**Background**

An operator of robot cells and transfer lines needs a three-phase servo motor for robot joints and feed axes, coupled directly to the load. It runs the machines itself and pays for their repairs, so a failed angle sensor or connector must not cost it a whole motor. The drive sits in a cabinet, has a 300 V DC link and reads the rotor angle over EnDat 2.2.

**Goals**

- 6.6 N m at standstill, 20 N m for short peaks, speeds up to 6000 rpm.
- Rotor angle known at switch-on within one turn, accurate to 30 arc seconds.
- 20,000 hours of bearing life at 6000 rpm with 530 N across the middle of the shaft end and 120 N pushing into the motor.
- Angle sensor and both connectors replaceable within 45 minutes, with the motor still bolted to the machine.
- Motor data readable on the machine as well as on the motor.
- Works cost below 550 dollars, bought parts included.

**Constraints**

- 5,000 motors a year.
- Machine interface: 115 mm frame, 95 j6 pilot, four 9 mm holes on a 130 mm circle, plain shaft end 19 k6 by 40 mm with an M6 centre thread.
- At most 330 mm behind the mounting face and 125 mm above the shaft axis, without mating plugs; at most 12.5 kg.
- Cables arrive from the rear. The power plug is MIL-DTL-5015 size 22-22, with four contacts; the feedback plug is M23 with twelve.
- No fan or liquid cooling. Surroundings up to 40 °C, storage down to -20 °C, coolant splash, IP65.
- The maker is a motor builder with winding, casting and machining shops. It has no machine that folds slot insulation, and no labour to fold it by hand. Dies are acceptable if this volume pays for them within two years.

# The design

**Torque inside a 115 mm square**

The frame and the length limit fix how much active material I have. With a stator bore of 60 mm and a core of 120 mm, 6.6 N m is 220 N at the bore, or 9.7 kPa over its surface; 20 N m is 29 kPa. An uncooled induction motor of this size holds about half the steady figure, by my rule of thumb, because its rotor makes heat too. It would need another 120 mm of core, and with that the motor passes 330 mm. So I take permanent magnets.

The rotor has six poles. Each of six rings carries six NdFeB arcs 2.85 mm thick, on a laminated core of 52 mm. At 6000 rpm a 10.2 g magnet at 27.5 mm radius pulls outward with 111 N. Glue alone would carry that when new, but I don't want to rely on hot, aged glue beside a 0.6 mm air gap. A glass bandage 0.4 mm thick takes the load at about 13 MPa of the several hundred it bears (106 N of hoop pull over 20 x 0.4 mm). A steel sleeve would also hold, but it conducts and would heat up.

Eighteen slots and six poles cog. Skewed slots would cure it, but then every slot liner has to twist. I keep the slots straight and turn each magnet ring a sixth of a slot further than the last. Straight slots accept PET channel bought endless and cut to length, so nobody folds film. Nine coils, each over three slots, are wound on a former and drawn in. A two-layer winding would double the coils and their joints.

Three coils of nine turns give 27 turns a phase. With an estimated 2.3 mWb a pole, that makes about 0.233 N m per ampere of amplitude when hot. Standstill then takes 28 A, or 20 A rms, and the peak 86 A, or 61 A rms. Eight 0.8 mm wires in hand are 4.0 mm², so 5 A/mm² at standstill, or 7 in a phase stalled at its crest. Line voltage at 6000 rpm is about 135 V rms, which a 300 V link can drive. At that speed the field alternates at 300 Hz, so the stator gets 0.35 mm sheet; the rotor core, which sees little of it, gets 0.5 mm.

**Getting the heat out, and holding the core**

With no fan, the core needs close contact with the outside skin. A housing milled from solid starts as 7.1 kg of aluminium and ends near 2 kg, which the cost aim rules out. A cast tube 200 mm long with 1 degree of draft loses 3.5 mm a side. An extrusion has no draft and a cheap die, so I saw the housing from 6061-T6 profile and bore it.

The core is shrunk in. Sheets of 100.16 to 100.26 mm in a 100 H7 bore are 0.125 to 0.26 mm tight. Aluminium outgrows steel by 0.00115 mm per kelvin here, so the loosest pair lets go near 128 °C. The tightest pair, at -20 °C, strains the housing by about 0.31 %, or 211 MPa on average. 6061-T6 yields above 240 MPa; a softer architectural alloy would be at its limit. The relieved corners, 5.6 mm thick, stretch more than the average, so they must be worked out before release, and thickened if they yield. At 180 °C the bore opens by 0.38 mm and the housing drops over the core.

The corners are relieved to walls 37 mm from the axis, so that M8 cap screws on the 130 mm circle have room: a 13 mm head clears the walls by about 2.5 mm.

**Bearings and shaft**

The bearing centres are 184.5 mm apart and the load hangs 38.5 mm ahead of the front one, which therefore carries 530 x 223 / 184.5 = 641 N. A 6205 rated at 14 kN lasts (14,000 / 641)³ million turns, or 28,900 hours at 6000 rpm. A 6204 would pass on life, but its 20 mm bore leaves only half a millimetre of shoulder behind the 19 mm shaft end.

The front bearing is fixed by a steel retainer in the shield and a circlip on the shaft. The rear 6203 slides against a 75 N wave spring, because with an 80 K rise the aluminium housing outgrows the steel shaft by 0.17 mm between them.

The shaft is C45, turned, hardened and ground. Its weakest loaded section is the 18.4 mm relief behind the shaft end: 530 N on a 20 mm lever gives 17 MPa in bending, and 20 N m gives 16 MPa in shear. Combined, and tripled for the notch, they make about 100 MPa, against some 250 MPa that C45 bears in endless reversal.

**An angle sensor that can be changed**

A resolver is cheap and tough but errs by arc minutes. I buy a sealed optical encoder with its own bearings, absolute within a turn and good to 20 arc seconds. Its 1:10 taper seats in the shaft under one M5 screw, and a flat stainless spring of 0.5 mm stops its body from turning while letting it follow run-out. It sits behind the rear shield under its own cover. Four M4 screws free the cover, and a slack lead lets it be laid aside while the plugs are worked.

The shields, cover, connector elbow and its lid are A380 die castings. The lid is used as cast; the others are machined at their seats, sealing faces and openings. At 5,000 a year the dies should pay, and milling such shapes would not fit the cost aim.

**Turning the power cable rearward**

The leads leave through the housing's top, behind the core. The cable arrives from the rear, and a receptacle standing straight up would put the plug and the cable's bend above the motor, so an elbow turns it rearward. Under a sloping lid the leads lie in a loop, which lets the pins come about 35 mm out of the mouth when the receptacle is changed. The contacts carry 46 A steady and 73 A at most, against 20 and 61 A rms. But a phase stalled at its crest sees 28 and 86 A, too much in the peak. Coils of twelve turns, six wires in hand, must bring that to 65 A (180 V at 6000 rpm); the model still has nine turns. The earth contact stands 2 mm ahead of the rest, so it makes first.

Thermistor leads go through the rear shield to the encoder instead, and share no connector with the phases.

**Sealing**

O-rings of 1.5 mm cord lie in grooves 1.15 mm deep, a squeeze of 23 %. Those on the hot frame are fluororubber. So is the shaft's lip seal, which runs at 7.9 m/s on its 25 mm land. The receptacles' O-rings and the lid gasket are nitrile, good for about 100 °C; on a 105 °C frame they must become fluororubber too.

**Order of assembly**

1. Bond the stator sheets, fit liners, coils, wedges and phase barriers, then tape and varnish. Shrink the housing on.
2. Press the core and balance discs onto the shaft, glue the magnets, band, cure and balance. Press on the rear bearing.
3. Build the rotor into the front shield with bearing, retainer, circlip and seal. Guide it into the stator on a fixture, since the magnets pull hard.
4. Add the wave spring, rear shield, encoder and cover, then the earth lug, elbow, receptacle and lid.
5. Bond on two identical rating plates, one over the other. The upper one is a spare, with holes for riveting to the machine.

**Check against the brief**

- Standstill and peak torque: the peak at stall overloads the contacts until the coils change; heating and saturation are to be tested. At 6000 rpm I expect only about 4.5 N m continuously.
- 6000 rpm from 300 V: to be tested under load. The estimated 135 V rms between lines, or 180 V with the twelve-turn coils, leaves room below the 212 V that the link can give (300 / √2).
- Angle: absolute, over EnDat 2.2; 20 arc seconds at the encoder; as mounted, to be tested.
- Bearing life: fatigue allows 28,900 hours by calculation, against the 20,000 asked. If the 120 N pulls outward, the spring adds to it and life falls to about 18,000. Grease life at temperature isn't shown: the grease is still to be specified, and its life worked out and tested.
- Storage at -20 °C: not shown for the housing's thin corners; the seals are to be tested.
- Both plug types, facing rearward: met.
- Machine interface: met, with pilot 95 j6, four 9 mm holes on 130 mm, and shaft end 19 k6 by 40 mm with M6. The rating plates add 1.6 mm on one side of the 115 mm housing.
- Length: met, 298 of 330 mm. Height above the axis: met, 112.5 of 125 mm. Mass: met, about 11 of 12.5 kg.
- IP65 and repair time: to be tested. The encoder's 1:10 taper holds itself by friction, and I have given it no jacking thread. It must have one before release, since a stuck encoder could cost the operator the whole motor. A new encoder also needs its commutation offset stored.
- Data on the machine: met once the spare plate is riveted on; the marking itself is still to be laid out.
- Works cost, and whether the dies pay within two years: not costed. The extrusion, the castings, the cut channel and the single-layer winding serve it.

Heat is the weak side. The winding trips at 140 °C, when I expect the frame near 125 °C. That is 3 K short of where the loosest core lets go, above the encoder's 115 °C, and the PET in the slots is good for only about 130 °C over a long life. Before release the thermistors must therefore give way to 120 °C ones, which, with the same 15 K between winding and frame, hold the frame near 105 °C. Whether 4.5 N m at 6000 rpm then runs without a trip in a 40 °C room is to be tested. The model still has the 140 °C thermistors and no jacking thread for the encoder.

design.py (build123d, millimetres) builds the pieces and their assembly, and ends with product, the parts list, where each made piece names the folder of its shop programs. Its other words: bodies: what moves as one, the first standing still; joins: how the copies of a body hold; joints: a tree, each at 0 in the pose drawn; flexible: thin and springy; cables: drawn only; order: each copy with the way it comes from, and how far; show: about six seconds of the product at work; stands: false if it is held, hung or bolted down; mounted: what a wall, door or bench holds; yearly: how many are made in a year; spec: the ratings, loads, sizes and flows of such a product; drives: what moves each axis; tools: tool points with their payload; tolerances: datums, sizes and fits that matter, by piece. Part 1 of 2:

FILE: design.py
"""Three-phase permanent-magnet servo motor, 115 mm frame, 6.6 N m, 6000 rpm, with an optical encoder."""
from math import asin, atan2, cos, degrees, radians, sin, sqrt, tan

from build123d import *


# Pieces on the shaft's axis are drawn with z pointing rearward and y up. Names that end in _AT are distances behind the mounting face.

# Shop allowances
STOCK = 0.5  # on cast faces that are machined
DRAFT = 1.5
CORE_DRAFT = 3.5
BREAK = 0.3
LEAD_IN = 0.5
SLIP = 0.08  # off a spigot's diameter, H7/f7
STATOR_GRIP = 0.18  # shrink fit in an H7 bore; the housing, whose paint is stoved, goes on at 180 C
STATOR_BAND = (-0.02, 0.08)  # on the sheets' outside diameter; the die starts near the lower limit and wears toward the upper
ROTOR_GRIP = 0.04
BEARING_GRIP = 0.01  # k5 shaft seats
PITCH = {3: 0.5, 4: 0.7, 5: 0.8, 6: 1.0}
CLEARANCE = {3: 3.4, 4: 4.5, 5: 5.5}
CORD, GROOVE_WIDTH, GROOVE_DEPTH = 1.5, 2.1, 1.15  # all O-rings

# Flange: IEC 60072 bolt circle 130, pilot 95 j6
FRAME, FLANGE, FLANGE_CORNER = 115, 10, 16
HEIGHT = FRAME / 2
BOLT_CIRCLE, BOLT_HOLE = 130, 9
PILOT, PILOT_HEIGHT = 95, 3
RECESS, RECESS_FLOOR = 86, 6.5
HUB, HUB_FACE = 47, 2
RIBS, RIB_WIDTH, RIB_TOP = 8, 2.2, 3.5
TIE_X, TIE_Y = 51.2, 33  # the M5 screws of both shields
TIE_SINK, TIE_SINK_DEPTH = 10, 5.2
RETAINER_CIRCLE, RETAINER_ANGLES = 58, (100, 190, 325)  # its three screws
RECESS_HOLE, RECESS_HOLE_DEPTH = 4.5, 4  # in line with two of those screws, but blind, so that nothing passes the seals
DOWEL, DOWEL_LENGTH, DOWEL_PROUD, DOWEL_SPOT = 3, 8, 2.5, (27, -52)

# Pockets that core out the flange from behind, on both sides of the spigot: circle, width, floor
INNER_POCKET, OUTER_POCKET = (93.2, 3.4, 3), (108.6, 2.2, 5)
CORNER_POCKET_SPOT, CORNER_POCKET_D = (33.8, 51.6), 5.4
OUTER_POCKET_ARCS = ((8, 17), (39, 43), (98, 43), (155, 17))  # start and arc, clear of the shield's screws

# Bearings and shaft seal: bore, outside, width
SEAL, SEAL_GRIP = (25, 40, 7), 0.2  # DIN 3760
FRONT_BEARING, FRONT_BEARING_AT = (25, 52, 15), 11  # 6205, sealed, fixed; 20,000 hours at 6000 rpm under the rated loads
REAR_BEARING, REAR_BEARING_AT = (17, 40, 12), 197  # 6203, sealed, floating
SEAL_STOP, RING_RELIEF = 36, 46.5
BEARING_HUB_WALL = 4.2
RETAINER_D, RETAINER_THICK, RETAINER_GAP = 66, 3, 0.3  # the gap makes it bear on the outer ring, not on the hub
RETAINER_THREAD, RETAINER_DRILL = 8, 10
RETAINER_AT = FRONT_BEARING_AT + FRONT_BEARING[2]
FRONT_HUB_END = RETAINER_AT - RETAINER_GAP
CIRCLIP_GROOVE, CIRCLIP_THICK = 23.9, 1.2  # DIN 471 25
SPRING_ROOM, SPRING_FREE, SPRING_WIDTH, SPRING_THICK = 2, 3.4, 3.4, 0.45  # 75 N, and 55 to 95 N over the scatter of its room

# Housing
HOUSING = 200
NOTCH, NOTCH_RADIUS = 37, 8
FLUTES, FLUTE_WIDTH, FLUTE_DEPTH = (27.5, 33.3), 4.4, 2.2
RAW_BORE, REGISTER, SPIGOT = 98, 101, 4
TIE_THREAD, TIE_DRILL = 13, 16.5
OPENING, OPENING_CORNER, OPENING_AT = (24, 14), 5, 185.5  # for the leads
GROMMET_WALL, GROMMET_GRIP, GROMMET_RIM = 1, 0.1, (1.2, 1.5)  # the rim lies in a rebate
EARTH_AT = 167.5  # its lug clears the elbow whichever way that faces
REAR_AT = FLANGE + HOUSING

# Stator: 18 slots, nine coils in star, each over three slots
CORE_AT, CORE = 50, 120
STATOR_SHEET, ROTOR_SHEET = 0.35, 0.5  # only the stator sees the 300 Hz of full speed
STATOR_STACK, ROTOR_STACK = round(CORE / STATOR_SHEET), round(CORE / ROTOR_SHEET)
CORE_END = CORE_AT + CORE
STATOR_D, STATOR_BORE = 100, 60
SLOTS, FIRST_SLOT, TOOTH, SLOT_MOUTH = 18, 10, 5.2, 2.5
SLOT_PITCH = 360 / SLOTS
SLOT_TOP, SLOT_FLOOR, SLOT_CORNER = 31, 43, 1.5
FILM, CUFF, VARNISH = 0.25, 2.5, 0.03
CHANNEL = 0.35
WEDGE_LAP, WEDGE_BEND = 3.5, 0.4  # the wedge's legs lie inside the liner
LEG_TOP = 31.5
# A coil's 72 wires are 42 mm2 with their enamel; legs and heads have 66 mm2 or more, and the necks between them 60.
# Each head starts in an inner lane and crosses to an outer one, which stays 3 clear of the housing
COIL_SPAN = 3 * SLOT_PITCH
LANE_DIVIDE, LANE_LENGTH, HEAD_WIDTH, HEAD_EDGE = 38.4, 14.8, 6.6, 1.5
LANE_PITCH = HEAD_WIDTH + FILM + 2 * VARNISH
HEAD_INNER, HEAD_OUTER = LANE_DIVIDE - LANE_PITCH / 2, LANE_DIVIDE + LANE_PITCH / 2
LANE_ANGLES = (SLOT_PITCH / 2, COIL_SPAN - SLOT_PITCH / 2)
HEAD_RISE, HEAD_HEIGHT, COIL_NECK = 6.5, 10.5, (6.5, 10.6, 3.1)
HEAD_END = CORE_END + HEAD_RISE + HEAD_HEIGHT
HEAD_SETBACK = 1.2  # a head ends so far short of its lane's end: the barrier laps it, and it stays clear of its neighbour's crossing
BARRIER_PROUD, BARRIER_CORNER = 1, 0.5
STAR_SIZE, THERMISTOR_SIZE = (6.5, 10, 4), (3, 10, 2)

# Rotor: six poles in six rings, each turned a sixth of a slot further than the last
ROTOR_D, ROTOR_BORE, POLES, RINGS = 52, 30, 6, 6
MAGNET_THICK, MAGNET_ARC, GLUE = 3, 50, 0.15
MAGNET_D = ROTOR_D + 2 * MAGNET_THICK
BANDAGE_D = 58.8
STACKING_HOLE, STACKING_CIRCLE = 4, 40
DISC_THICK = 5

# Shaft: end 19 k6 x 40, centre hole DIN 332-D M6
SHAFT_END, SHAFT_OUT, SHAFT_CHAMFER = 19, 40, 1
CENTRE_CONE, CENTRE_THREAD, CENTRE_DRILL = 10.5, 16, 21
FRONT_SHOULDER, COLLAR_D, COLLAR, REAR_SHOULDER, TAIL_D, TAIL_AT = 31, 34, 8, 22, 16, 218
RELIEF_WIDTH, RELIEF_DEPTH = 2, 0.3
TAPER_D, TAPER, TAPER_LENGTH = 9.25, 0.1, 10  # encoder taper 1:10
TAIL_THREAD, TAIL_DRILL = 23.5, 27  # M5

# Rear shield and cover
REAR_PLATE, RING_D, RING_END = 5, 114, 16.5
WEB_HOLE, LUG_FACE, LUG_WIDTH, LUG_CLEAR = 19, 12.5, 7.5, 29.5
SENSOR_HOLE, SENSOR_RADIUS, SENSOR_ANGLE = 6, 37, 247.5  # between two ribs, for the thermistors' leads
COVER_AT = REAR_AT + RING_END
COVER_FLANGE, COVER_LENGTH, COVER_PAD = 4.5, 53.5, 1
CUP_ROOT, CUP_END, CUP_WALL = 97, 94, 2.7
CUP_FLUTES, CUP_FLUTE_RADIUS, CUP_FLUTE_DEPTH = (28, 38), 5, 1.7
COVER_CIRCLE, COVER_ANGLE = 106, 10
COVER_REGISTER, COVER_SPIGOT = 95, 3
COVER_DOWEL_ANGLE = 250
FEEDBACK_HOLE, FEEDBACK_CIRCLE, FEEDBACK_FLANGE, FEEDBACK_BOSS = 20, 32, (28, 2.5), 11  # M23 flange receptacle
FEEDBACK_AT = COVER_AT + COVER_LENGTH
FEEDBACK_DEPTH = 6
FEEDBACK_RINGS = ((12.4, 9, 110), (4.6, 3, 90))  # its pins: circle, count, first angle

# Encoder: a catalogue unit of 56 with the 9.25 taper
COUPLING_THICK, COUPLING_BAR, COUPLING_SLOT, COUPLING_EYE, COUPLING_BORE = 0.5, 1.5, 4.5, 7, 15
COUPLING_LONG, COUPLING_SHORT = 36, 24  # from the axis to its screws in the shield, and in the encoder
COUPLING_SPANS = (34, 40)  # free length of the bars on the shield, and on the encoder
ENCODER_AT = REAR_AT + LUG_FACE + COUPLING_THICK
ENCODER_D, ENCODER_LENGTH, ENCODER_BOSS, ENCODER_SPINDLE, ENCODER_THREAD = 56, 33, 2, 12, 6.5
CENTRAL_SINK, CENTRAL_SEAT = 9, 25
SOCKET_RADIUS, SOCKET_DEPTH, SOCKET_PLAY = 18, 5, 0.1
BOARD_PLUG, SENSOR_PLUG = (5, 14, 14), (4, 5, 12)  # radial, across, high
LATCH_THICK, LATCH_WIDTH, LATCH_GAP, LATCH_BARB = 0.7, 3, 0.8, 0.4
SENSOR_GROMMET = (3, 9, 1.2)  # bore, rim, the rim's thickness

# Power connector; its pieces are drawn from the middle of the foot, z up
FOOT_AT, FOOT, FOOT_THICK, FOOT_CORNER, FOOT_PITCH = 177.5, 50, 5, 4.5, 41
SPOT_FACE, SPOT_LEVEL = 7.5, 4.4
ELBOW_FRONT, ELBOW_BACK, ELBOW_TOP = -19, 18.5, 55
ELBOW_FLAT, ELBOW_CHAMFER, CHEEK_TUCK = 28, 13, 1.7  # the chamfer is measured at the foot's edge; the cheeks tuck in toward the foot
# The body from front to back: y, half its width, height of the cheek, half the width of the flat top, height of the top.
# The cheeks rise beside the lid and sweep in round shoulders into the mouth flange; on the way they draw in, where a driver passes to the foot's rear screws
ELBOW_ROWS = ((-20, 22.5, 16.5, 13, 17.3), (-2, 22.5, 34.5, 13, 35.3), (3, 22.5, 39.4, 13, 40.3), (6.5, 22.5, 42.4, 13, 43.8), (10, 22.5, 44, 13, 47.3), (14.5, 22.3, 44.5, 13, 51.8),
              (16.5, 19.8, 44.5, 12.5, 53.3), (18.3, 17, 45, 11, 53.5), (20.5, 16.3, 45, 9, 52.7), (24.5, 17.2, 46, 10, 52.2), (29, 19.2, 49, 15.5, 52.1), (33, 19.2, 49, 15.5, 52))
THROAT, THROAT_RADIUS = (17.5, 14.2), 3  # heights of the underside at the column and at the flange
SEAT_PAD = 4  # how deep the lid's raised seat is rooted in the body
ELBOW_DRAFT, LEDGE = 1, (1.3, 8.5)
ELBOW_ROOM, ELBOW_ROOM_CORNER, ELBOW_ROOF = (30, 31), 7.5, 3
FOOT_RING = 39
NECK_HEIGHT, NECK_BORE = 33, 27
MOUTH_FLANGE, MOUTH_CORNER, MOUTH_THICK, MOUTH_FACE, MOUTH_PITCH = 39, 2.5, 5, 35.5, 31.8
MOUTH_RING, MOUTH_THREAD, MOUTH_DRILL = 30, 5.8, 6.6
MOUTH_PIN = (2.5, 2)  # the screws' holes are cored, and then drilled out
LID_LENGTH, LID_HEIGHT, LID_LAND, LID_WALL = 51, 16.5, 1.2, 2.5
EAR_PITCH, EAR_D, EAR_THICK = 35, 7, 2.5
WINDOW, WINDOW_CORNER = (20, 34), 5
GASKET_WEB, GASKET_THICK, GASKET_RECESS = 3, 2, 1.55
# The receptacle is bought: MIL-DTL-5015 shell size 22, insert 22-22, thread 1 3/8-18 UNEF
CLAMP, CLAMP_THICK, CLAMP_CORNER, CLAMP_EDGE, CLAMP_SINK = 41, 8, 3, 1, (6.2, 3)
SLEEVE_D, SLEEVE_LENGTH = 34.9, CLAMP_THICK + 19
SLEEVE_BORE, SLEEVE_KEY = 28.5, (1.4, 2.2)
INSERT_FACE, INSERT_TAIL, INSERT_TAIL_D = 10, 12, 23  # each contact has a chamber of its own
POWER_PITCH, PIN_D, PIN_LENGTH, PIN_COLLAR, PIN_BARREL = 10, 3.6, 18, (5.8, 2), (5, 12)  # size 8 contacts
INSERT_GRIP = 0.2  # of its rubber in the sleeve and round each contact
PINS_AT, EARTH_LEAD = 5, 2  # the earth pin stands forward: it makes first and breaks last
LUG_THICK, LUG_REACH, LUG_HEIGHT, LOCK_WASHER = 0.8, 7.5, 11, 0.5

# Rating plate, and its spare stuck on top
PLATE, PLATE_CORNER, PLATE_THICK, PLATES_AT = (74, 38), 1, 0.8, (57.5, 61)
PLATE_HOLE, PLATE_PITCH = 2, 69  # for riveting the spare to the machine

LID_PLANE = Plane(origin=(0, ELBOW_FRONT + LID_LENGTH / sqrt(8), ELBOW_TOP - LID_LENGTH / sqrt(8)), x_dir=(1, 0, 0), z_dir=(0, -1, 1))
MOUTH_PLANE = Plane(origin=(0, MOUTH_FACE, NECK_HEIGHT), x_dir=(-1, 0, 0), z_dir=(0, 1, 0))


def polar(radius, angle):
    return radius * cos(radians(angle)), radius * sin(radians(angle))


def circle_of(diameter, count, first):
    return [polar(diameter / 2, first + k * 360 / count) for k in range(count)]


def corners(x, y):
    return [(x, y), (-x, y), (-x, -y), (x, -y)]


TIES = corners(TIE_X, TIE_Y)
BOLTS = circle_of(BOLT_CIRCLE, 4, 45)
RETAINER_SCREWS = [polar(RETAINER_CIRCLE / 2, a) for a in RETAINER_ANGLES]
COVER_SCREWS = circle_of(COVER_CIRCLE, 4, COVER_ANGLE)
FEEDBACK_PINS = [xy for ring in FEEDBACK_RINGS for xy in circle_of(*ring)]
COVER_DOWEL_SPOT = polar(COVER_CIRCLE / 2, COVER_DOWEL_ANGLE)
FEEDBACK_SCREWS = circle_of(FEEDBACK_CIRCLE, 4, 45)
SHIELD_FEET = circle_of(2 * COUPLING_LONG, 2, 0)
BODY_FEET = circle_of(2 * COUPLING_SHORT, 2, 90)
SENSOR_SPOT = polar(SENSOR_RADIUS, SENSOR_ANGLE)
SOCKETS = ((BOARD_PLUG, 90), (SENSOR_PLUG, SENSOR_ANGLE))
FOOT_SCREWS = corners(FOOT_PITCH / 2, FOOT_PITCH / 2)
MOUTH_SCREWS = corners(MOUTH_PITCH / 2, MOUTH_PITCH / 2)
PLATE_HOLES = circle_of(PLATE_PITCH, 2, 0)
EAR_SCREWS = circle_of(EAR_PITCH, 2, 0)
POWER_PINS = corners(POWER_PITCH / 2, POWER_PITCH / 2)
PIN_SEATS = [(*xy, PINS_AT + EARTH_LEAD * (k == 0)) for k, xy in enumerate(POWER_PINS)]  # the first is the earth


def lean(depth, angle=DRAFT):
    return depth * tan(radians(angle))


def outline(points, plane=Plane.XZ):
    """A closed outline on a plane; a third number rounds that corner."""
    with BuildSketch(plane) as sketch:
        Polygon(*[p[:2] for p in points], align=None)
        for x, y, *radius in points:
            if any(radius):
                fillet(sketch.vertices().sort_by_distance((x, y, 0))[0], radius[0])
    return sketch.sketch


def mirrored(points):
    """The right half of an outline, completed by its left half."""
    return points + [(-p[0], *p[1:]) for p in reversed(points) if p[0]]


def rounded(width, height, radius, plane):
    with BuildSketch(plane) as sketch:
        RectangleRounded(width, height, radius)
    return sketch.sketch


def level(z):
    return Plane.XY.offset(z)


def turned(points):
    """A solid of revolution about z, from (radius, z) corners."""
    with BuildPart() as solid:
        revolve(outline(points), Axis.Z)
    return solid.part


def cone(d0, z0, d1, z1):
    return turned([(0, z0), (d0 / 2, z0), (d1 / 2, z1), (0, z1)])


def drilled(d, depth):
    """A blind hole, sunk toward -z, that ends in the drill's point."""
    return turned([(0, 1), (d / 2, 1), (d / 2, -depth), (0, -depth - d / 2 / tan(radians(70)))])


def reamed(d, depth):
    """A blind reamed hole, sunk toward -z, with the pilot drill's tip under it."""
    pilot = d / 2 - 0.1
    return turned([(0, 1), (d / 2, 1), (d / 2, -depth), (pilot, -depth), (pilot, -depth - 0.6), (0, -depth - 0.6 - pilot / tan(radians(70)))])


def tapped(d, thread, depth):
    """A blind tapped hole, sunk toward -z."""
    core = (d - PITCH[d]) / 2
    return turned([(0, 1), (d / 2, 1), (d / 2, -thread), (core, -thread), (core, -depth), (0, -depth - core / tan(radians(70)))])


def facing_front(z):
    """A face at z that looks toward the shaft end; y is turned over on it."""
    return Plane(origin=(0, 0, z), x_dir=(1, 0, 0), z_dir=(0, 0, -1))


def turned_over(points):
    return [(x, -y) for x, y in points]


# ---------------------------------------------------------------- housing and shields

def frame_outline(plane, inset=0):
    """The square with its four corners relieved for the mounting bolts."""
    side, wall = HEIGHT - inset, NOTCH - inset
    quarter = [(side, wall, 0.6), (wall, wall, NOTCH_RADIUS + inset), (wall, side, 0.6)]
    return outline(mirrored([(x, -y, r) for x, y, r in reversed(quarter)] + quarter), plane)


def housing_section():
    with BuildSketch() as section:
        add(frame_outline(Plane.XY))
        with PolarLocations(HEIGHT, 4):
            with Locations(*[(0, side * y) for y in FLUTES for side in (1, -1)]):
                RectangleRounded(2 * FLUTE_DEPTH, FLUTE_WIDTH, 0.8, mode=Mode.SUBTRACT)
        Circle(RAW_BORE / 2, mode=Mode.SUBTRACT)
    return section.sketch


def register_profile(d):
    """A spigot's seat with its O-ring groove: (radius, depth below the face)."""
    return [(d / 2 + GROOVE_WIDTH, 0), (d / 2 + GROOVE_WIDTH, GROOVE_DEPTH), (d / 2 + BREAK, GROOVE_DEPTH), (d / 2, GROOVE_DEPTH + BREAK)]


REGISTER_DEPTH = SPIGOT + 1
STATOR_STOP, STATOR_RELIEF = CORE_END - FLANGE, 4
HOUSING_FRONT_BORE = [*register_profile(REGISTER), (REGISTER / 2, REGISTER_DEPTH), (STATOR_D / 2, REGISTER_DEPTH + 2), (STATOR_D / 2, STATOR_STOP - STATOR_RELIEF),
                      (STATOR_D / 2 + 0.5, STATOR_STOP - STATOR_RELIEF / 2), (STATOR_D / 2 + 0.5, STATOR_STOP), (RAW_BORE / 2 - 1, STATOR_STOP)]
HOUSING_REAR_BORE = [*register_profile(REGISTER), (REGISTER / 2, REGISTER_DEPTH), (RAW_BORE / 2 - 1, REGISTER_DEPTH)]
DOWEL_DEPTH = DOWEL_LENGTH - DOWEL_PROUD
DOWEL_SLIP, DOWEL_SLIP_DEPTH = DOWEL + 0.2, DOWEL_PROUD + 0.5
FOOT_THREAD, FOOT_DRILL = 7.5, 10


def opening(grow, plane):
    return rounded(OPENING[0] + 2 * grow, OPENING[1] + 2 * grow, OPENING_CORNER + grow, plane)


def make_housing():
    with BuildPart() as housing:
        extrude(housing_section(), HOUSING, dir=(0, 0, 1))
        revolve(outline([(0, 0), *HOUSING_FRONT_BORE, (0, STATOR_STOP)]), Axis.Z, mode=Mode.SUBTRACT)
        revolve(outline([(r, HOUSING - z) for r, z in [(0, 0), *HOUSING_REAR_BORE, (0, HOUSING_REAR_BORE[-1][1])]]), Axis.Z, mode=Mode.SUBTRACT)
        for face, dowel in ((facing_front(0), turned_over([DOWEL_SPOT])), (level(HOUSING), [DOWEL_SPOT])):
            with Locations(face):
                with Locations(*TIES):
                    add(tapped(5, TIE_THREAD, TIE_DRILL), mode=Mode.SUBTRACT)
                with Locations(*dowel):
                    add(reamed(DOWEL, DOWEL_DEPTH), mode=Mode.SUBTRACT)
        top = Plane(origin=(0, HEIGHT, OPENING_AT - FLANGE), x_dir=(1, 0, 0), z_dir=(0, 1, 0))  # y runs toward the shaft end on it
        with Locations(top):
            with Locations(*[(x, y + OPENING_AT - FOOT_AT) for x, y in FOOT_SCREWS]):
                add(tapped(4, FOOT_THREAD, FOOT_DRILL), mode=Mode.SUBTRACT)
            with Locations((0, OPENING_AT - EARTH_AT)):
                Hole(2, 12)
        extrude(opening(0, top), -14, mode=Mode.SUBTRACT)
        extrude(opening(GROMMET_RIM[0], top), -GROMMET_RIM[1], mode=Mode.SUBTRACT)
    return housing.part


def make_lead_grommet():
    """It lines the opening from the top face down past the bore's edge."""
    with BuildPart() as grommet:
        extrude(opening(GROMMET_GRIP, Plane.XY), -14)
        extrude(opening(GROMMET_RIM[0] - GROMMET_GRIP, Plane.XY), -GROMMET_RIM[1])
        extrude(opening(-GROMMET_WALL, Plane.XY), -14, mode=Mode.SUBTRACT)
        with Locations((0, 0, -HEIGHT)):
            Cylinder(RAW_BORE / 2 - 0.5, FRAME, rotation=(90, 0, 0), mode=Mode.SUBTRACT)
    return grommet.part


def rib_section(plane, top, floor, width):
    """A cast rib that stands from z = floor to z = top, with a round crest and filleted roots."""
    way = 1 if top > floor else -1
    root = width / 2 + lean(abs(top - floor), 5)
    foot = floor - way * 0.1
    return outline(mirrored([(root + 1, floor - way), (root + 1, foot), (root, foot, 1), (width / 2, top, width * 0.4)]), plane)


def arc_pocket(circle, width, floor, mouth, start, arc):
    """A drafted pocket along an arc, which cores out a thick ring."""
    with BuildPart() as pocket:
        with BuildSketch(level(floor)):
            with BuildLine(mode=Mode.PRIVATE) as line:
                CenterArc((0, 0), circle / 2, start, arc)
            SlotArc(line.wire(), width - 2 * lean(mouth - floor, 3))
        extrude(amount=mouth - floor, dir=(0, 0, 1), taper=-3)
        fillet(pocket.edges().group_by(Axis.Z)[0], 0.6)
    return pocket.part


def flange_pockets():
    """The housing covers them all."""
    back, sector = FLANGE + STOCK, 360 / RIBS
    inner = [arc_pocket(*INNER_POCKET, back, (k + 0.5) * sector + 3.5, sector - 7) for k in range(RIBS)]
    outer = [arc_pocket(*OUTER_POCKET, back, half + start, arc) for half in (0, 180) for start, arc in OUTER_POCKET_ARCS]
    return inner + outer + [Pos(*xy) * cone(CORNER_POCKET_D - 0.8, 2.5, CORNER_POCKET_D, back) for xy in corners(*CORNER_POCKET_SPOT)]


def front_shield_casting():
    back, spigot_end, hub_end = FLANGE + STOCK, FLANGE + SPIGOT + STOCK, FRONT_HUB_END + STOCK
    seal, seat, hub = SEAL[1] / 2 - STOCK, FRONT_BEARING[1] / 2 - STOCK, FRONT_BEARING[1] / 2 + BEARING_HUB_WALL
    seal_floor, seat_floor, stop = HUB_FACE + SEAL[2] - STOCK, FRONT_BEARING_AT + STOCK, SEAL_STOP / 2 - STOCK
    pilot, spigot, nose = PILOT / 2 + STOCK, REGISTER / 2 + STOCK, -PILOT_HEIGHT - STOCK
    with BuildPart() as casting:
        inset = lean(back + STOCK)
        loft([rounded(FRAME - 2 * inset, FRAME - 2 * inset, FLANGE_CORNER - inset, level(-STOCK)), rounded(FRAME, FRAME, FLANGE_CORNER, level(back))])
        Cylinder(RECESS / 2 + 2, 4 * back, mode=Mode.SUBTRACT)
        revolve(outline([
            (stop, seal_floor), (seal - 0.45, seal_floor, 0.8), (seal, HUB_FACE), (HUB / 2, HUB_FACE, 0.8), (HUB / 2 + 0.4, RECESS_FLOOR, 1.5),
            (RECESS / 2 - lean(RECESS_FLOOR - nose, CORE_DRAFT), RECESS_FLOOR, 1.5), (RECESS / 2, nose), (pilot, nose), (pilot + 0.2, -STOCK),
            (spigot + 0.3, -STOCK), (spigot + 0.3, back), (spigot, spigot_end), (spigot - 2.3, spigot_end), (spigot - 2.6, back),
            (hub + lean(hub_end - back, 2.5), back, 1.5), (hub, hub_end), (seat, hub_end), (seat - lean(hub_end - seat_floor, 3), seat_floor, 0.8),
            (stop, seat_floor), (stop - 0.2, back)]), Axis.Z)
        for k in range(RIBS):
            rib = extrude(rib_section(Plane.YZ.offset(HUB / 2 - 1), RIB_TOP, RECESS_FLOOR, RIB_WIDTH), (RECESS - HUB) / 2 + 2, dir=(1, 0, 0), mode=Mode.PRIVATE)
            add(rib.rotate(Axis.Z, k * 360 / RIBS))
        add(flange_pockets(), mode=Mode.SUBTRACT)
        with Locations(*RETAINER_SCREWS):  # lugs for the retainer's screws
            add(cone(7.8, back - 1, 6.6, hub_end))
        with Locations(*BOLTS):
            add(cone(BOLT_HOLE - 0.6, -STOCK, BOLT_HOLE - 1.8, back), mode=Mode.SUBTRACT)
        with Locations(*TIES):
            add(turned([(0, -STOCK), (4.7, -STOCK), (4.3, TIE_SINK_DEPTH - STOCK), (2.4, TIE_SINK_DEPTH - STOCK), (2, back), (0, back)]), mode=Mode.SUBTRACT)
    return casting.part


# The turned contours of the front shield: pilot and spigot from the axis outward, the two seats inward
FRONT_PILOT = [(RECESS / 2 - 1, -PILOT_HEIGHT), (PILOT / 2 - LEAD_IN, -PILOT_HEIGHT), (PILOT / 2, LEAD_IN - PILOT_HEIGHT), (PILOT / 2, 0)]
FRONT_SPIGOT = [(RECESS / 2, FLANGE + SPIGOT), ((REGISTER - SLIP) / 2 - LEAD_IN, FLANGE + SPIGOT), ((REGISTER - SLIP) / 2, FLANGE + SPIGOT - LEAD_IN), ((REGISTER - SLIP) / 2, FLANGE)]
SEAL_SEAT = [(SEAL[1] / 2 + BREAK, HUB_FACE), (SEAL[1] / 2, HUB_FACE + 0.8), (SEAL[1] / 2, HUB_FACE + SEAL[2]), (SEAL_STOP / 2, HUB_FACE + SEAL[2])]
FRONT_SEAT = [(FRONT_BEARING[1] / 2 + LEAD_IN, FRONT_HUB_END), (FRONT_BEARING[1] / 2, FRONT_HUB_END - LEAD_IN), (FRONT_BEARING[1] / 2, FRONT_BEARING_AT),
              (RING_RELIEF / 2, FRONT_BEARING_AT), (RING_RELIEF / 2 - 0.6, FRONT_BEARING_AT - 0.6), (SEAL_STOP / 2, FRONT_BEARING_AT - 0.6)]


def make_front_shield():
    with BuildPart() as shield:
        add(front_shield_casting())
        revolve(outline([*FRONT_PILOT, (FRAME, 0), (FRAME, -10), (FRONT_PILOT[0][0], -10)]), Axis.Z, mode=Mode.SUBTRACT)
        revolve(outline([*FRONT_SPIGOT, (FRAME, FLANGE), (FRAME, 30), (0, 30), (0, FRONT_HUB_END), (RECESS / 2, FRONT_HUB_END)]), Axis.Z, mode=Mode.SUBTRACT)
        revolve(outline([(0, HUB_FACE), *SEAL_SEAT, *reversed(FRONT_SEAT), (0, FRONT_HUB_END)]), Axis.Z, mode=Mode.SUBTRACT)
        with Locations(facing_front(0)):
            with Locations(*BOLTS):
                Hole(BOLT_HOLE / 2)
            with Locations(*TIES):
                CounterBoreHole(CLEARANCE[5] / 2, TIE_SINK / 2, TIE_SINK_DEPTH)
        with Locations(facing_front(RECESS_FLOOR)):
            with Locations(*turned_over(RETAINER_SCREWS[:2])):
                add(drilled(RECESS_HOLE, RECESS_HOLE_DEPTH), mode=Mode.SUBTRACT)
        with Locations(level(FRONT_HUB_END)):
            with Locations(*RETAINER_SCREWS):
                add(tapped(3, RETAINER_THREAD, RETAINER_DRILL), mode=Mode.SUBTRACT)
        with Locations((*DOWEL_SPOT, FLANGE)):
            add(drilled(DOWEL_SLIP, DOWEL_SLIP_DEPTH), mode=Mode.SUBTRACT)
    return shield.part


REAR_WEB = REAR_BEARING_AT + REAR_BEARING[2] + SPRING_ROOM - REAR_AT
REAR_HUB_END = REAR_BEARING_AT - REAR_AT
REAR_SEAT_D = REAR_BEARING[1] + 0.02  # G6, so that the ring can slide
RING_POCKET = (104.8, 3.5, REAR_PLATE)  # circle, width, floor
BOSS_ANGLE = 6.2  # left solid on each side of a hole in the ring


def rear_shield_casting():
    ring_end, spigot_end, hub_end, lug_face = RING_END + STOCK, -SPIGOT - STOCK, REAR_HUB_END - STOCK, LUG_FACE + STOCK
    spigot, register, seat = REGISTER / 2 + STOCK, COVER_REGISTER / 2 - STOCK, REAR_SEAT_D / 2 - STOCK
    hub, floor = REAR_BEARING[1] / 2 + BEARING_HUB_WALL, REAR_WEB - STOCK
    with BuildPart() as casting:
        loft([frame_outline(level(-STOCK)), frame_outline(level(REAR_PLATE), lean(REAR_PLATE + STOCK, 2))])
        Cylinder(spigot - 1, 4 * REAR_PLATE, mode=Mode.SUBTRACT)
        revolve(outline([
            (WEB_HOLE / 2 - 0.2, floor), (seat - lean(floor - hub_end, 2.6), floor, 0.8), (seat, hub_end), (hub, hub_end), (hub + lean(floor - hub_end, 2.6), REAR_WEB, 1.5),
            (spigot - 2.8, REAR_WEB, 1.2), (spigot - 2.3, spigot_end), (spigot, spigot_end), (spigot + 0.3, -STOCK), (RING_D / 2 + 0.2, -STOCK),
            (RING_D / 2 - 0.2, ring_end), (register, ring_end), (register - lean(ring_end - REAR_PLATE, 3), REAR_PLATE, 1.5), (WEB_HOLE / 2, REAR_PLATE),
            (WEB_HOLE / 2 - 0.5, REAR_WEB + 1)]), Axis.Z)
        for k in range(RIBS):
            rib = extrude(rib_section(Plane.YZ.offset(hub - 1), 1 - SPIGOT, REAR_WEB, RIB_WIDTH), spigot - 1.2 - hub, dir=(1, 0, 0), mode=Mode.PRIVATE)
            add(rib.rotate(Axis.Z, k * 360 / RIBS))
        for x, _ in SHIELD_FEET:  # lugs for the encoder's coupling
            spread, middle = lean(lug_face - REAR_PLATE + 1, 4), (abs(x) + register + 2) / 2 - 2
            length = register + 6 - abs(x)
            loft([rounded(length + 2 * grow, LUG_WIDTH + 2 * grow, 3 + grow, Plane(origin=(middle * x / abs(x), 0, z))) for z, grow in ((REAR_PLATE - 1, spread), (lug_face, 0))])
        with Locations(*TIES):
            add(cone(9.6, REAR_PLATE, 10.8, ring_end), mode=Mode.SUBTRACT)
        holes = sorted([COVER_DOWEL_ANGLE] + [COVER_ANGLE + 90 * k for k in range(5)])
        for start, end in zip(holes, holes[1:]):
            add(arc_pocket(*RING_POCKET, ring_end, start + BOSS_ANGLE, end - start - 2 * BOSS_ANGLE), mode=Mode.SUBTRACT)
    return casting.part


REAR_SPIGOT = [(r, FLANGE - z) for r, z in FRONT_SPIGOT]
REAR_SEAT = [(REAR_SEAT_D / 2 + LEAD_IN, REAR_HUB_END), (REAR_SEAT_D / 2, REAR_HUB_END + LEAD_IN), (REAR_SEAT_D / 2, REAR_WEB), (WEB_HOLE / 2 - 1, REAR_WEB)]
COVER_SEAT = [*[(r, RING_END - z) for r, z in register_profile(COVER_REGISTER)], (COVER_REGISTER / 2, LUG_FACE), (LUG_CLEAR, LUG_FACE)]
COVER_THREAD, COVER_DRILL, LUG_THREAD, LUG_DRILL = 9, 11.5, 7, 9


def make_rear_shield():
    with BuildPart() as shield:
        add(rear_shield_casting())
        revolve(outline([*REAR_SPIGOT, (FRAME, 0), (FRAME, -20), (0, -20), (0, REAR_HUB_END), (RECESS / 2, REAR_HUB_END)]), Axis.Z, mode=Mode.SUBTRACT)
        revolve(outline([(0, REAR_HUB_END), *REAR_SEAT, (0, REAR_WEB)]), Axis.Z, mode=Mode.SUBTRACT)
        revolve(outline([(0, 20), (FRAME, 20), (FRAME, RING_END), *COVER_SEAT, (0, LUG_FACE)]), Axis.Z, mode=Mode.SUBTRACT)
        with Locations(level(REAR_PLATE)):
            with Locations(*TIES):
                Hole(CLEARANCE[5] / 2)
            with Locations(SENSOR_SPOT):
                Hole(SENSOR_HOLE / 2)
        with Locations(facing_front(0)):
            with Locations(*turned_over([DOWEL_SPOT])):
                add(drilled(DOWEL_SLIP, DOWEL_SLIP_DEPTH), mode=Mode.SUBTRACT)
        with Locations(level(RING_END)):
            with Locations(*COVER_SCREWS):
                add(tapped(4, COVER_THREAD, COVER_DRILL), mode=Mode.SUBTRACT)
            with Locations(COVER_DOWEL_SPOT):
                add(reamed(DOWEL, DOWEL_DEPTH), mode=Mode.SUBTRACT)
        with Locations(level(LUG_FACE)):
            with Locations(*SHIELD_FEET):
                add(tapped(3, LUG_THREAD, LUG_DRILL), mode=Mode.SUBTRACT)
    return shield.part


def make_sensor_grommet():
    (bore, rim, thick), web = SENSOR_GROMMET, REAR_PLATE - REAR_WEB
    return turned([(bore / 2, -thick), (rim / 2, -thick, 0.8), (rim / 2, 0), (SENSOR_HOLE / 2, 0), (SENSOR_HOLE / 2, web), (rim / 2, web), (rim / 2, web + thick, 0.8), (bore / 2, web + thick)])


def leaning_rod(angle, radius, z0, r0, z1, r1):
    """A round rod that follows the taper of a cup: its centre is r0 from the axis at z0, and r1 at z1."""
    with BuildPart() as rod:
        for r, z in ((r0, z0), (r1, z1)):
            with BuildSketch(Plane(origin=(0, 0, z), x_dir=(*polar(1, angle), 0))):
                with Locations((r, 0)):
                    Circle(radius)
        loft()
    return rod.part


def cover_room():
    """The inside of the cup, with bosses for the receptacle's screws."""
    end, nose = COVER_LENGTH - COVER_PAD, -COVER_SPIGOT - STOCK
    mouth, tip, roof = CUP_ROOT / 2 - CUP_WALL - 0.1, CUP_END / 2 - CUP_WALL, end - CUP_WALL
    with BuildPart() as room:
        revolve(outline([(0, nose), (mouth, nose), (tip, roof, 1.5), (0, roof)]), Axis.Z)
        for k in range(4):  # the wall swells behind the flutes
            add(leaning_rod(sum(CUP_FLUTES) / 2 + 90 * k, 16, nose - 1, mouth + 13.9, end, tip + 13.8), mode=Mode.SUBTRACT)
        with Locations(*FEEDBACK_SCREWS):
            add(cone(7, COVER_LENGTH - FEEDBACK_BOSS, 8, end), mode=Mode.SUBTRACT)
    return room.part


def cover_casting():
    end, nose, pad = COVER_LENGTH - COVER_PAD, -COVER_SPIGOT - STOCK, COVER_LENGTH + STOCK
    root, tip, spigot, roof = CUP_ROOT / 2, CUP_END / 2, COVER_REGISTER / 2 + STOCK, end - CUP_WALL
    flute, angles = CUP_FLUTE_RADIUS - CUP_FLUTE_DEPTH, [a + 90 * k for a in CUP_FLUTES for k in range(4)]
    with BuildPart() as casting:
        revolve(outline([
            (0, nose), (spigot, nose), (spigot + 0.3, -STOCK), (RING_D / 2, -STOCK), (RING_D / 2 - lean(COVER_FLANGE + STOCK, 2.5), COVER_FLANGE, 0.8),
            (root, COVER_FLANGE, 0.8), (tip, end, 1.5), (FEEDBACK_CIRCLE / 2 + 5.3, end), (FEEDBACK_CIRCLE / 2 + 5, pad), (0, pad)]), Axis.Z)
        for angle in angles:
            add(leaning_rod(angle, CUP_FLUTE_RADIUS, COVER_FLANGE, root + flute, pad, tip + flute), mode=Mode.SUBTRACT)
        add(cover_room(), mode=Mode.SUBTRACT)
        add(cone(FEEDBACK_HOLE - 1.6, roof - 1, FEEDBACK_HOLE - 0.8, pad), mode=Mode.SUBTRACT)
    return casting.part


COVER_NOSE = [(RECESS / 2 - 1, -COVER_SPIGOT), ((COVER_REGISTER - SLIP) / 2 - LEAD_IN, -COVER_SPIGOT), ((COVER_REGISTER - SLIP) / 2, LEAD_IN - COVER_SPIGOT), ((COVER_REGISTER - SLIP) / 2, 0)]
FEEDBACK_SEAT = [*[(r, COVER_LENGTH - z) for r, z in register_profile(FEEDBACK_HOLE)], (FEEDBACK_HOLE / 2, COVER_LENGTH - 5)]
FEEDBACK_THREAD, FEEDBACK_DRILL = 6.5, 8.5


def make_encoder_cover():
    with BuildPart() as cover:
        add(cover_casting())
        revolve(outline([*COVER_NOSE, (FRAME, 0), (FRAME, -10), (COVER_NOSE[0][0], -10)]), Axis.Z, mode=Mode.SUBTRACT)
        revolve(outline([(0, 60), (FRAME, 60), (FRAME, COVER_LENGTH), *FEEDBACK_SEAT, (0, FEEDBACK_SEAT[-1][1])]), Axis.Z, mode=Mode.SUBTRACT)
        with Locations(facing_front(0)):
            with Locations(*turned_over(COVER_SCREWS)):
                Hole(CLEARANCE[4] / 2, COVER_FLANGE + 1)
            with Locations(*turned_over([COVER_DOWEL_SPOT])):
                add(drilled(DOWEL_SLIP, DOWEL_SLIP_DEPTH), mode=Mode.SUBTRACT)
        with Locations(level(COVER_LENGTH)):
            with Locations(*FEEDBACK_SCREWS):
                add(tapped(3, FEEDBACK_THREAD, FEEDBACK_DRILL), mode=Mode.SUBTRACT)
    return cover.part


def make_bearing_retainer():
    with BuildPart() as retainer:
        with BuildSketch():
            Circle(RETAINER_CIRCLE / 2)
            with Locations(*RETAINER_SCREWS):
                Circle((RETAINER_D - RETAINER_CIRCLE) / 2)
                Circle(CLEARANCE[3] / 2, mode=Mode.SUBTRACT)
            Circle(RING_RELIEF / 2, mode=Mode.SUBTRACT)
        extrude(amount=RETAINER_THICK)
    return retainer.part


def make_rating_plate():
    with BuildPart() as plate:
        extrude(rounded(*PLATE, PLATE_CORNER, Plane.XY), PLATE_THICK)
        with Locations(*PLATE_HOLES):
            Hole(PLATE_HOLE / 2)
    return plate.part


# ---------------------------------------------------------------- stator

def slot_side(x):
    """Half the slot's width at x; the teeth have parallel flanks."""
    return x * tan(radians(SLOT_PITCH / 2)) - TOOTH / 2 / cos(radians(SLOT_PITCH / 2))


def slot_outline(top, inset, top_radius):
    """The slot from x = top to its floor, drawn in by inset."""
    floor, side = SLOT_FLOOR - inset, inset / cos(radians(SLOT_PITCH / 2))
    half = [(top, slot_side(top) - side, top_radius), (floor, slot_side(floor) - side, SLOT_CORNER - inset)]
    return [(x, -y, r) for x, y, r in half] + half[::-1]


SLOT = [(STATOR_BORE / 2 - 1.5, -SLOT_MOUTH / 2), (SLOT_TOP, -SLOT_MOUTH / 2), *slot_outline(SLOT_TOP, 0, 0), (SLOT_TOP, SLOT_MOUTH / 2), (STATOR_BORE / 2 - 1.5, SLOT_MOUTH / 2)]
LINER_TOP, WEDGE_INSET = SLOT_TOP + VARNISH, 2 * VARNISH + CHANNEL


def make_stator_sheet():
    with BuildPart() as sheet:
        with BuildSketch():
            Circle((STATOR_D + STATOR_GRIP) / 2)
            Circle(STATOR_BORE / 2, mode=Mode.SUBTRACT)
            with PolarLocations(0, SLOTS):
                add(outline(SLOT, Plane.XY), mode=Mode.SUBTRACT)
        extrude(amount=STATOR_SHEET)
    return sheet.part


def make_slot_liner():
    outer, inner = slot_outline(LINER_TOP, VARNISH, 0), slot_outline(LINER_TOP, VARNISH + CHANNEL, 0)
    with BuildPart() as liner:
        extrude(outline(outer + inner[::-1], level(-CUFF)), CORE + 2 * CUFF, dir=(0, 0, 1))
    return liner.part


def wedge_outline(inset, radius):
    """A channel under the teeth's tips, open toward the slot's floor."""
    side = (WEDGE_INSET + inset) / cos(radians(SLOT_PITCH / 2))
    half = [(x, slot_side(x) - side, r) for x, r in ((LINER_TOP + inset, radius), (LINER_TOP + WEDGE_LAP, 0))]
    return [(x, -y, r) for x, y, r in reversed(half)] + half


def make_slot_wedge():
    with BuildPart() as wedge:
        extrude(outline(wedge_outline(0, WEDGE_BEND + CHANNEL) + wedge_outline(CHANNEL, WEDGE_BEND)[::-1], level(-CUFF)), CORE + 2 * CUFF, dir=(0, 0, 1))
    return wedge.part


def radial(angle, z=0):
    """A plane across the axis, with its x pointing outward at that angle."""
    return Plane(origin=(0, 0, z), x_dir=(*polar(1, angle), 0))


def head_line():
    """The middle line of a coil's head: the inner lane, the crossing between the ends of its two neighbours, the outer lane."""
    (first, last), half = (radial(a) for a in LANE_ANGLES), LANE_LENGTH / 2
    gap = last.from_local_coords((HEAD_INNER, -half)) - first.from_local_coords((HEAD_OUTER, half))
    heading = degrees(atan2(gap.Y, gap.X) - asin(2 * LANE_PITCH / gap.length))
    knee_in, knee_out = (half + LANE_PITCH * tan(radians(a + 90 - heading) / 2) for a in LANE_ANGLES)
    with BuildLine() as line:
        FilletPolyline(*[first.from_local_coords((HEAD_INNER, y)) for y in (HEAD_SETBACK - half, knee_in)], *[last.from_local_coords((HEAD_OUTER, y)) for y in (-knee_out, half - HEAD_SETBACK)], radius=LANE_PITCH)
    return line.wire()


def make_coil():
    """z = 0 is the middle of the core. Nine turns of eight wires are drawn as their bundle."""
    straight, under, line, (wide, long, corner) = CORE / 2 + CUFF, CORE / 2 + HEAD_RISE, head_line(), COIL_NECK
    leg = [(SLOT_FLOOR - WEDGE_INSET if x > LEG_TOP else x, y, 1) for x, y, _ in slot_outline(LEG_TOP, WEDGE_INSET + CHANNEL + VARNISH, 0)]
    with BuildPart() as coil:
        with BuildSketch(level(under)):
            SlotArc(line, HEAD_WIDTH)
        extrude(amount=HEAD_HEIGHT)
        fillet(coil.edges().group_by(Axis.Z)[0] + coil.edges().group_by(Axis.Z)[-1], HEAD_EDGE)
        for slot, lane, radius, side in zip((0, COIL_SPAN), LANE_ANGLES, (HEAD_INNER, HEAD_OUTER), (-1, 1)):
            middle = side * ((LANE_LENGTH + wide - long) / 2 - HEAD_SETBACK)
            neck = [(radius + x * wide / 2, middle + y * long / 2, corner) for x, y in ((-1, -1), (1, -1), (1, 1), (-1, 1))]
            extrude(outline(leg, radial(slot)), straight, dir=(0, 0, 1))
            loft([outline(leg, radial(slot, straight)), outline(neck, radial(lane, under))])
            extrude(outline(neck, radial(lane, under)), 2 * HEAD_EDGE, dir=(0, 0, 1))
        mirror(about=Plane.XY)
    return coil.part


BARRIER = (LANE_LENGTH + 2 * BREAK, HEAD_HEIGHT + BARRIER_PROUD)


def make_phase_barrier():
    """A flat strip of film, pushed in between the two lanes."""
    with BuildPart() as barrier:
        extrude(rounded(*BARRIER, BARRIER_CORNER, Plane.YZ), FILM / 2, both=True)
    return barrier.part


def make_head_tape():
    inside = Vector(HEAD_OUTER, LANE_LENGTH / 2).length + HEAD_WIDTH / 2
    with BuildPart() as tape:
        with BuildSketch():
            Circle(inside + 0.3)
            Circle(inside, mode=Mode.SUBTRACT)
        extrude(amount=HEAD_HEIGHT / 2, both=True)
    return tape.part


def sleeved(size):
    with BuildPart() as body:
        Box(*size, align=(Align.CENTER, Align.CENTER, Align.MIN))
        fillet(body.edges().filter_by(Axis.Y), size[2] * 0.3)
    return body.part


def make_thermistor():
    return sleeved(THERMISTOR_SIZE)


def make_star_splice():
    return sleeved(STAR_SIZE)


# ---------------------------------------------------------------- rotor

SEAT_START, SEAT_END = CORE_AT - DISC_THICK, CORE_END + DISC_THICK + 2
FRONT_JOURNAL, REAR_JOURNAL, CORE_SEAT = FRONT_BEARING[0] + BEARING_GRIP, REAR_BEARING[0] + BEARING_GRIP, ROTOR_BORE + ROTOR_GRIP
REAR_JOURNAL_END = REAR_BEARING_AT + REAR_BEARING[2] + 1
SHAFT_FRONT = [(SHAFT_END / 2 - SHAFT_CHAMFER, -SHAFT_OUT), (SHAFT_END / 2, SHAFT_CHAMFER - SHAFT_OUT), (SHAFT_END / 2, 0), (FRONT_JOURNAL / 2 - 0.6, 0), (FRONT_JOURNAL / 2, 1.2),
               (FRONT_JOURNAL / 2, RETAINER_AT), (FRONT_SHOULDER / 2 - BREAK, RETAINER_AT), (FRONT_SHOULDER / 2, RETAINER_AT + BREAK), (FRONT_SHOULDER / 2, SEAT_START - COLLAR - 2), (COLLAR_D / 2, SEAT_START - COLLAR)]
SHAFT_REAR = [(TAIL_D / 2 - LEAD_IN, TAIL_AT), (TAIL_D / 2, TAIL_AT - LEAD_IN), (TAIL_D / 2, REAR_JOURNAL_END + 1.5), (REAR_JOURNAL / 2, REAR_JOURNAL_END), (REAR_JOURNAL / 2, REAR_BEARING_AT),
              (REAR_SHOULDER / 2 - BREAK, REAR_BEARING_AT), (REAR_SHOULDER / 2, REAR_BEARING_AT - BREAK), (REAR_SHOULDER / 2, SEAT_END + 5), (CORE_SEAT / 2 - 0.5, SEAT_END + 1.5), (CORE_SEAT / 2, SEAT_END),
              (CORE_SEAT / 2, SEAT_START), (COLLAR_D / 2, SEAT_START)]
# Grooves as (root diameter, from, width): the reliefs of the ground seats, and the circlip's
SHAFT_GROOVES = [(SHAFT_END - 2 * RELIEF_DEPTH, -RELIEF_WIDTH, RELIEF_WIDTH), (CIRCLIP_GROOVE, FRONT_BEARING_AT - CIRCLIP_THICK - 0.1, CIRCLIP_THICK + 0.1),
                 (FRONT_BEARING[0] - 2 * RELIEF_DEPTH, RETAINER_AT - RELIEF_WIDTH, RELIEF_WIDTH), (REAR_BEARING[0] - 2 * RELIEF_DEPTH, REAR_BEARING_AT, RELIEF_WIDTH)]
TAPER_DEPTH = TAPER_LENGTH + 1.5
TAPER_SEAT = [(TAPER_D / 2 + 0.5, TAIL_AT), (TAPER_D / 2 - TAPER / 2, TAIL_AT - 1), ((TAPER_D - TAPER * TAPER_DEPTH) / 2, TAIL_AT - TAPER_DEPTH)]


def make_shaft():
    with BuildPart() as shaft:
        revolve(outline([(0, -SHAFT_OUT), *SHAFT_FRONT, *reversed(SHAFT_REAR), (0, TAIL_AT)]), Axis.Z)
        for d, z, width in SHAFT_GROOVES:
            revolve(outline([(d / 2, z), (COLLAR_D, z), (COLLAR_D, z + width), (d / 2, z + width)]), Axis.Z, mode=Mode.SUBTRACT)
        with Locations(facing_front(-SHAFT_OUT)):
            add(tapped(6, CENTRE_THREAD, CENTRE_DRILL), mode=Mode.SUBTRACT)
        revolve(outline([(0, -SHAFT_OUT), (CENTRE_CONE / 2, -SHAFT_OUT), (0, CENTRE_CONE / 2 / tan(radians(30)) - SHAFT_OUT)]), Axis.Z, mode=Mode.SUBTRACT)
        revolve(outline([(0, TAIL_AT), *TAPER_SEAT, (0, TAIL_AT - TAPER_DEPTH)]), Axis.Z, mode=Mode.SUBTRACT)
        with Locations(level(TAIL_AT)):
            add(tapped(5, TAIL_THREAD, TAIL_DRILL), mode=Mode.SUBTRACT)
    return shaft.part


def make_rotor_sheet():
    with BuildPart() as sheet:
        with BuildSketch():
            Circle(ROTOR_D / 2)
            Circle(ROTOR_BORE / 2, mode=Mode.SUBTRACT)
            with PolarLocations(STACKING_CIRCLE / 2, POLES):
                Circle(STACKING_HOLE / 2, mode=Mode.SUBTRACT)
        extrude(amount=ROTOR_SHEET)
    return sheet.part

def make_balance_disc():
    with BuildPart() as disc:
        with BuildSketch():
            Circle(MAGNET_D / 2)
            Circle(ROTOR_BORE / 2, mode=Mode.SUBTRACT)
        extrude(amount=DISC_THICK)
        chamfer(disc.edges().filter_by(GeomType.CIRCLE), LEAD_IN)
    return disc.part


def make_magnet():
    with BuildPart() as magnet:
        with BuildSketch(Plane.XZ.rotated((0, 0, -MAGNET_ARC / 2))):
            with Locations((MAGNET_D / 2, CORE / RINGS / 2)):
                Rectangle(MAGNET_THICK - GLUE, CORE / RINGS - GLUE, align=(Align.MAX, Align.CENTER))
        revolve(axis=Axis.Z, revolution_arc=MAGNET_ARC)
    return magnet.part


def rotor_layer(inside, outside):
    with BuildPart() as layer:
        with BuildSketch():
            Circle(outside / 2)
            Circle(inside / 2, mode=Mode.SUBTRACT)
        extrude(amount=CORE)
    return layer.part


def make_magnet_adhesive():
    """The bed of epoxy that is spread on the core before the magnets go on."""
    return rotor_layer(ROTOR_D + VARNISH, ROTOR_D + 2 * GLUE - VARNISH)


def make_bandage():
    return rotor_layer(MAGNET_D + VARNISH, BANDAGE_D)


# ---------------------------------------------------------------- encoder

def make_encoder_coupling():
    """A flat spring. Its four bars take torque along their length and bend for run-out and for the shaft's growth:
    8700 N m/rad, which puts the encoder's body at 1770 Hz, and 420 N/mm at most across."""
    with BuildPart() as coupling:
        with BuildSketch():
            RectangleRounded(2 * COUPLING_LONG + COUPLING_BAR, 2 * COUPLING_SHORT + COUPLING_BAR, 3)
            for reach, span, angle in zip((COUPLING_LONG, COUPLING_SHORT), COUPLING_SPANS, (0, 90)):
                with PolarLocations(reach - (COUPLING_BAR + COUPLING_SLOT) / 2, 2, angle):
                    RectangleRounded(COUPLING_SLOT, span, 1, mode=Mode.SUBTRACT)
            with Locations(*SHIELD_FEET, *BODY_FEET):
                Circle(COUPLING_EYE / 2)
                Circle(CLEARANCE[3] / 2, mode=Mode.SUBTRACT)
            Circle(COUPLING_BORE / 2, mode=Mode.SUBTRACT)
        extrude(amount=COUPLING_THICK)
    return coupling.part


def latch_side(size):
    """From a plug's middle to the outside of its latch, which faces the axis."""
    return size[0] / 2 + LATCH_GAP + LATCH_THICK


def socket_room(size):
    """A plug's pocket, keyed by the latch's way, with the ledge that the barb catches under."""
    with BuildPart() as room:
        with BuildSketch():
            Rectangle(size[0] + SOCKET_PLAY, size[1] + SOCKET_PLAY)
            Rectangle(latch_side(size) + SOCKET_PLAY / 2, LATCH_WIDTH + SOCKET_PLAY, align=(Align.MAX, Align.CENTER))
        extrude(amount=SOCKET_DEPTH)
        Box(latch_side(size) + LATCH_BARB + SOCKET_PLAY, LATCH_WIDTH + SOCKET_PLAY, SOCKET_DEPTH - 1 + SOCKET_PLAY / 2, align=(Align.MAX, Align.CENTER, Align.MIN))
    return room.part


def make_encoder_body():
    """The sealed, calibrated unit; its bearings, code disc and board stay undrawn."""
    rim, bore = ENCODER_D / 2, ENCODER_SPINDLE / 2 + 0.05
    with BuildPart() as body:
        revolve(outline([(bore, ENCODER_BOSS), (rim, ENCODER_BOSS, 0.5), (rim, ENCODER_LENGTH, 1.5), (bore, ENCODER_LENGTH)]), Axis.Z)
        with Locations(*BODY_FEET):
            Cylinder(COUPLING_EYE / 2, ENCODER_BOSS, align=(Align.CENTER, Align.CENTER, Align.MIN))
        with Locations(facing_front(0)):
            with Locations(*BODY_FEET):
                add(tapped(3, ENCODER_THREAD, ENCODER_THREAD + 2), mode=Mode.SUBTRACT)
        for size, angle in SOCKETS:
            with Locations(radial(angle, ENCODER_LENGTH - SOCKET_DEPTH)):
                with Locations((SOCKET_RADIUS, 0)):
                    add(socket_room(size), mode=Mode.SUBTRACT)
    return body.part


def make_encoder_shaft():
    gauge, top = TAIL_AT - ENCODER_AT, ENCODER_LENGTH - 1
    with BuildPart() as shaft:
        revolve(outline([(0, gauge - TAPER_LENGTH), ((TAPER_D - TAPER * TAPER_LENGTH) / 2, gauge - TAPER_LENGTH, BREAK), ((TAPER_D + TAPER * 3) / 2, gauge + 3),
                         (ENCODER_SPINDLE / 2, gauge + 4), (ENCODER_SPINDLE / 2, top), (0, top)]), Axis.Z)
        with Locations(level(top)):
            CounterBoreHole(CLEARANCE[5] / 2, CENTRAL_SINK / 2, top - CENTRAL_SEAT)
    return shaft.part


def latched_plug(size):
    """It stands well above its socket, where two fingers grip it and press the latch."""
    side, out, catch = size[0] / 2, latch_side(size), SOCKET_DEPTH - 1
    latch = [(1 - side, 0), (-out, 0), (-out, catch - 1.5), (-out - LATCH_BARB, catch - 0.3), (-out - LATCH_BARB, catch), (-out, catch), (-out, size[2] - 1),
             (LATCH_THICK - out, size[2] - 1), (LATCH_THICK - out, LATCH_THICK), (1 - side, LATCH_THICK)]
    with BuildPart() as plug:
        Box(*size, align=(Align.CENTER, Align.CENTER, Align.MIN))
        chamfer(plug.edges().group_by(Axis.Z)[0], BREAK)
        extrude(outline(latch), LATCH_WIDTH / 2, both=True)
    return plug.part


def make_board_plug():
    return latched_plug(BOARD_PLUG)


def make_sensor_plug():
    return latched_plug(SENSOR_PLUG)


def make_feedback_receptacle():
    side, thick = FEEDBACK_FLANGE
    with BuildPart() as receptacle:
        extrude(rounded(side, side, 2.7, Plane.XY), thick)
        revolve(outline([(0, -FEEDBACK_DEPTH), (FEEDBACK_HOLE / 2 - 0.6, -FEEDBACK_DEPTH), (FEEDBACK_HOLE / 2 - 0.1, 0.5 - FEEDBACK_DEPTH), (FEEDBACK_HOLE / 2 - 0.1, 1), (10.7, 1), (10.7, 8),
                         (11.5, 9), (11.5, 17.2), (10.7, 18), (9, 18), (9, 7), (0, 7)]), Axis.Z)
        with BuildSketch(level(7)):
            with Locations(*FEEDBACK_PINS):
                Circle(0.5)
            with Locations((0, 8.8)):
                Rectangle(2, 1.6)
        extrude(amount=7)
        with Locations(*FEEDBACK_SCREWS):
            Hole(1.6)
    return receptacle.part


# ---------------------------------------------------------------- power connector

def eased(rows, count):
    """Rows at even steps of their first number, on curves that pass through the given ones and never overshoot them."""
    rates = [[(v - u) / (b[0] - a[0]) for u, v in zip(a, b)] for a, b in zip(rows, rows[1:])]
    slopes = [rates[0], *([2 * p * q / (p + q) if p * q > 0 else 0 for p, q in zip(a, b)] for a, b in zip(rates, rates[1:])), rates[-1]]
    for i in range(count):
        place = rows[0][0] + (rows[-1][0] - rows[0][0]) * i / (count - 1)
        k = sum(row[0] < place for row in rows[1:-1])
        step = rows[k + 1][0] - rows[k][0]
        t = (place - rows[k][0]) / step
        yield [a + (b - a) * t * t * (3 - 2 * t) + step * t * (1 - t) * (p * (1 - t) - q * t) for a, b, p, q in zip(rows[k], rows[k + 1], slopes[k], slopes[k + 1])]


def elbow_section(y, half, knee, flat, top):
    """The body's outline at y: crowned cheeks, round shoulders, and a top that falls from the parting by its draft."""
    root, cheek, bulge = (half - CHEEK_TUCK, 1), (half, knee), half - (half - flat) / 3
    crest = (flat, top - lean(flat, ELBOW_DRAFT))
    with BuildLine(Plane.XZ.offset(-y)) as section:
        Bezier(root, (half, knee / 6), cheek)
        Bezier(cheek, (bulge, top - lean(bulge, ELBOW_DRAFT)), crest)
        Line(crest, (0, top))
        mirror(about=Plane.YZ)
        Line((-root[0], root[1]), root)
    return section.wire()


def elbow_body():
    """One flowing body from the foot to the mouth flange."""
    flat, wide, (high, low) = ELBOW_FLAT / 2, FOOT / 2, THROAT
    front = [(0, ELBOW_FRONT), (flat, ELBOW_FRONT + lean(flat, ELBOW_DRAFT), 2), (wide, ELBOW_FRONT + ELBOW_CHAMFER), (wide, MOUTH_FACE)]
    throat = [outline([(ELBOW_BACK - run, 0), (MOUTH_FACE, 0), (MOUTH_FACE, low + run), (MOUTH_FACE - MOUTH_DRILL - 1, low + run, THROAT_RADIUS), (ELBOW_BACK - run, high + run, THROAT_RADIUS)], Plane.YZ.offset(x))
              for x, run in ((-wide, lean(wide)), (0, 0), (wide, lean(wide)))]
    with BuildPart() as body:
        add(Solid.make_loft([elbow_section(*row) for row in eased(ELBOW_ROWS, 36)]))
        extrude(outline(mirrored(front), Plane.XY), ELBOW_TOP + 1, dir=(0, 0, 1), mode=Mode.INTERSECT)
        loft(throat, ruled=True, mode=Mode.SUBTRACT)
    return body.part
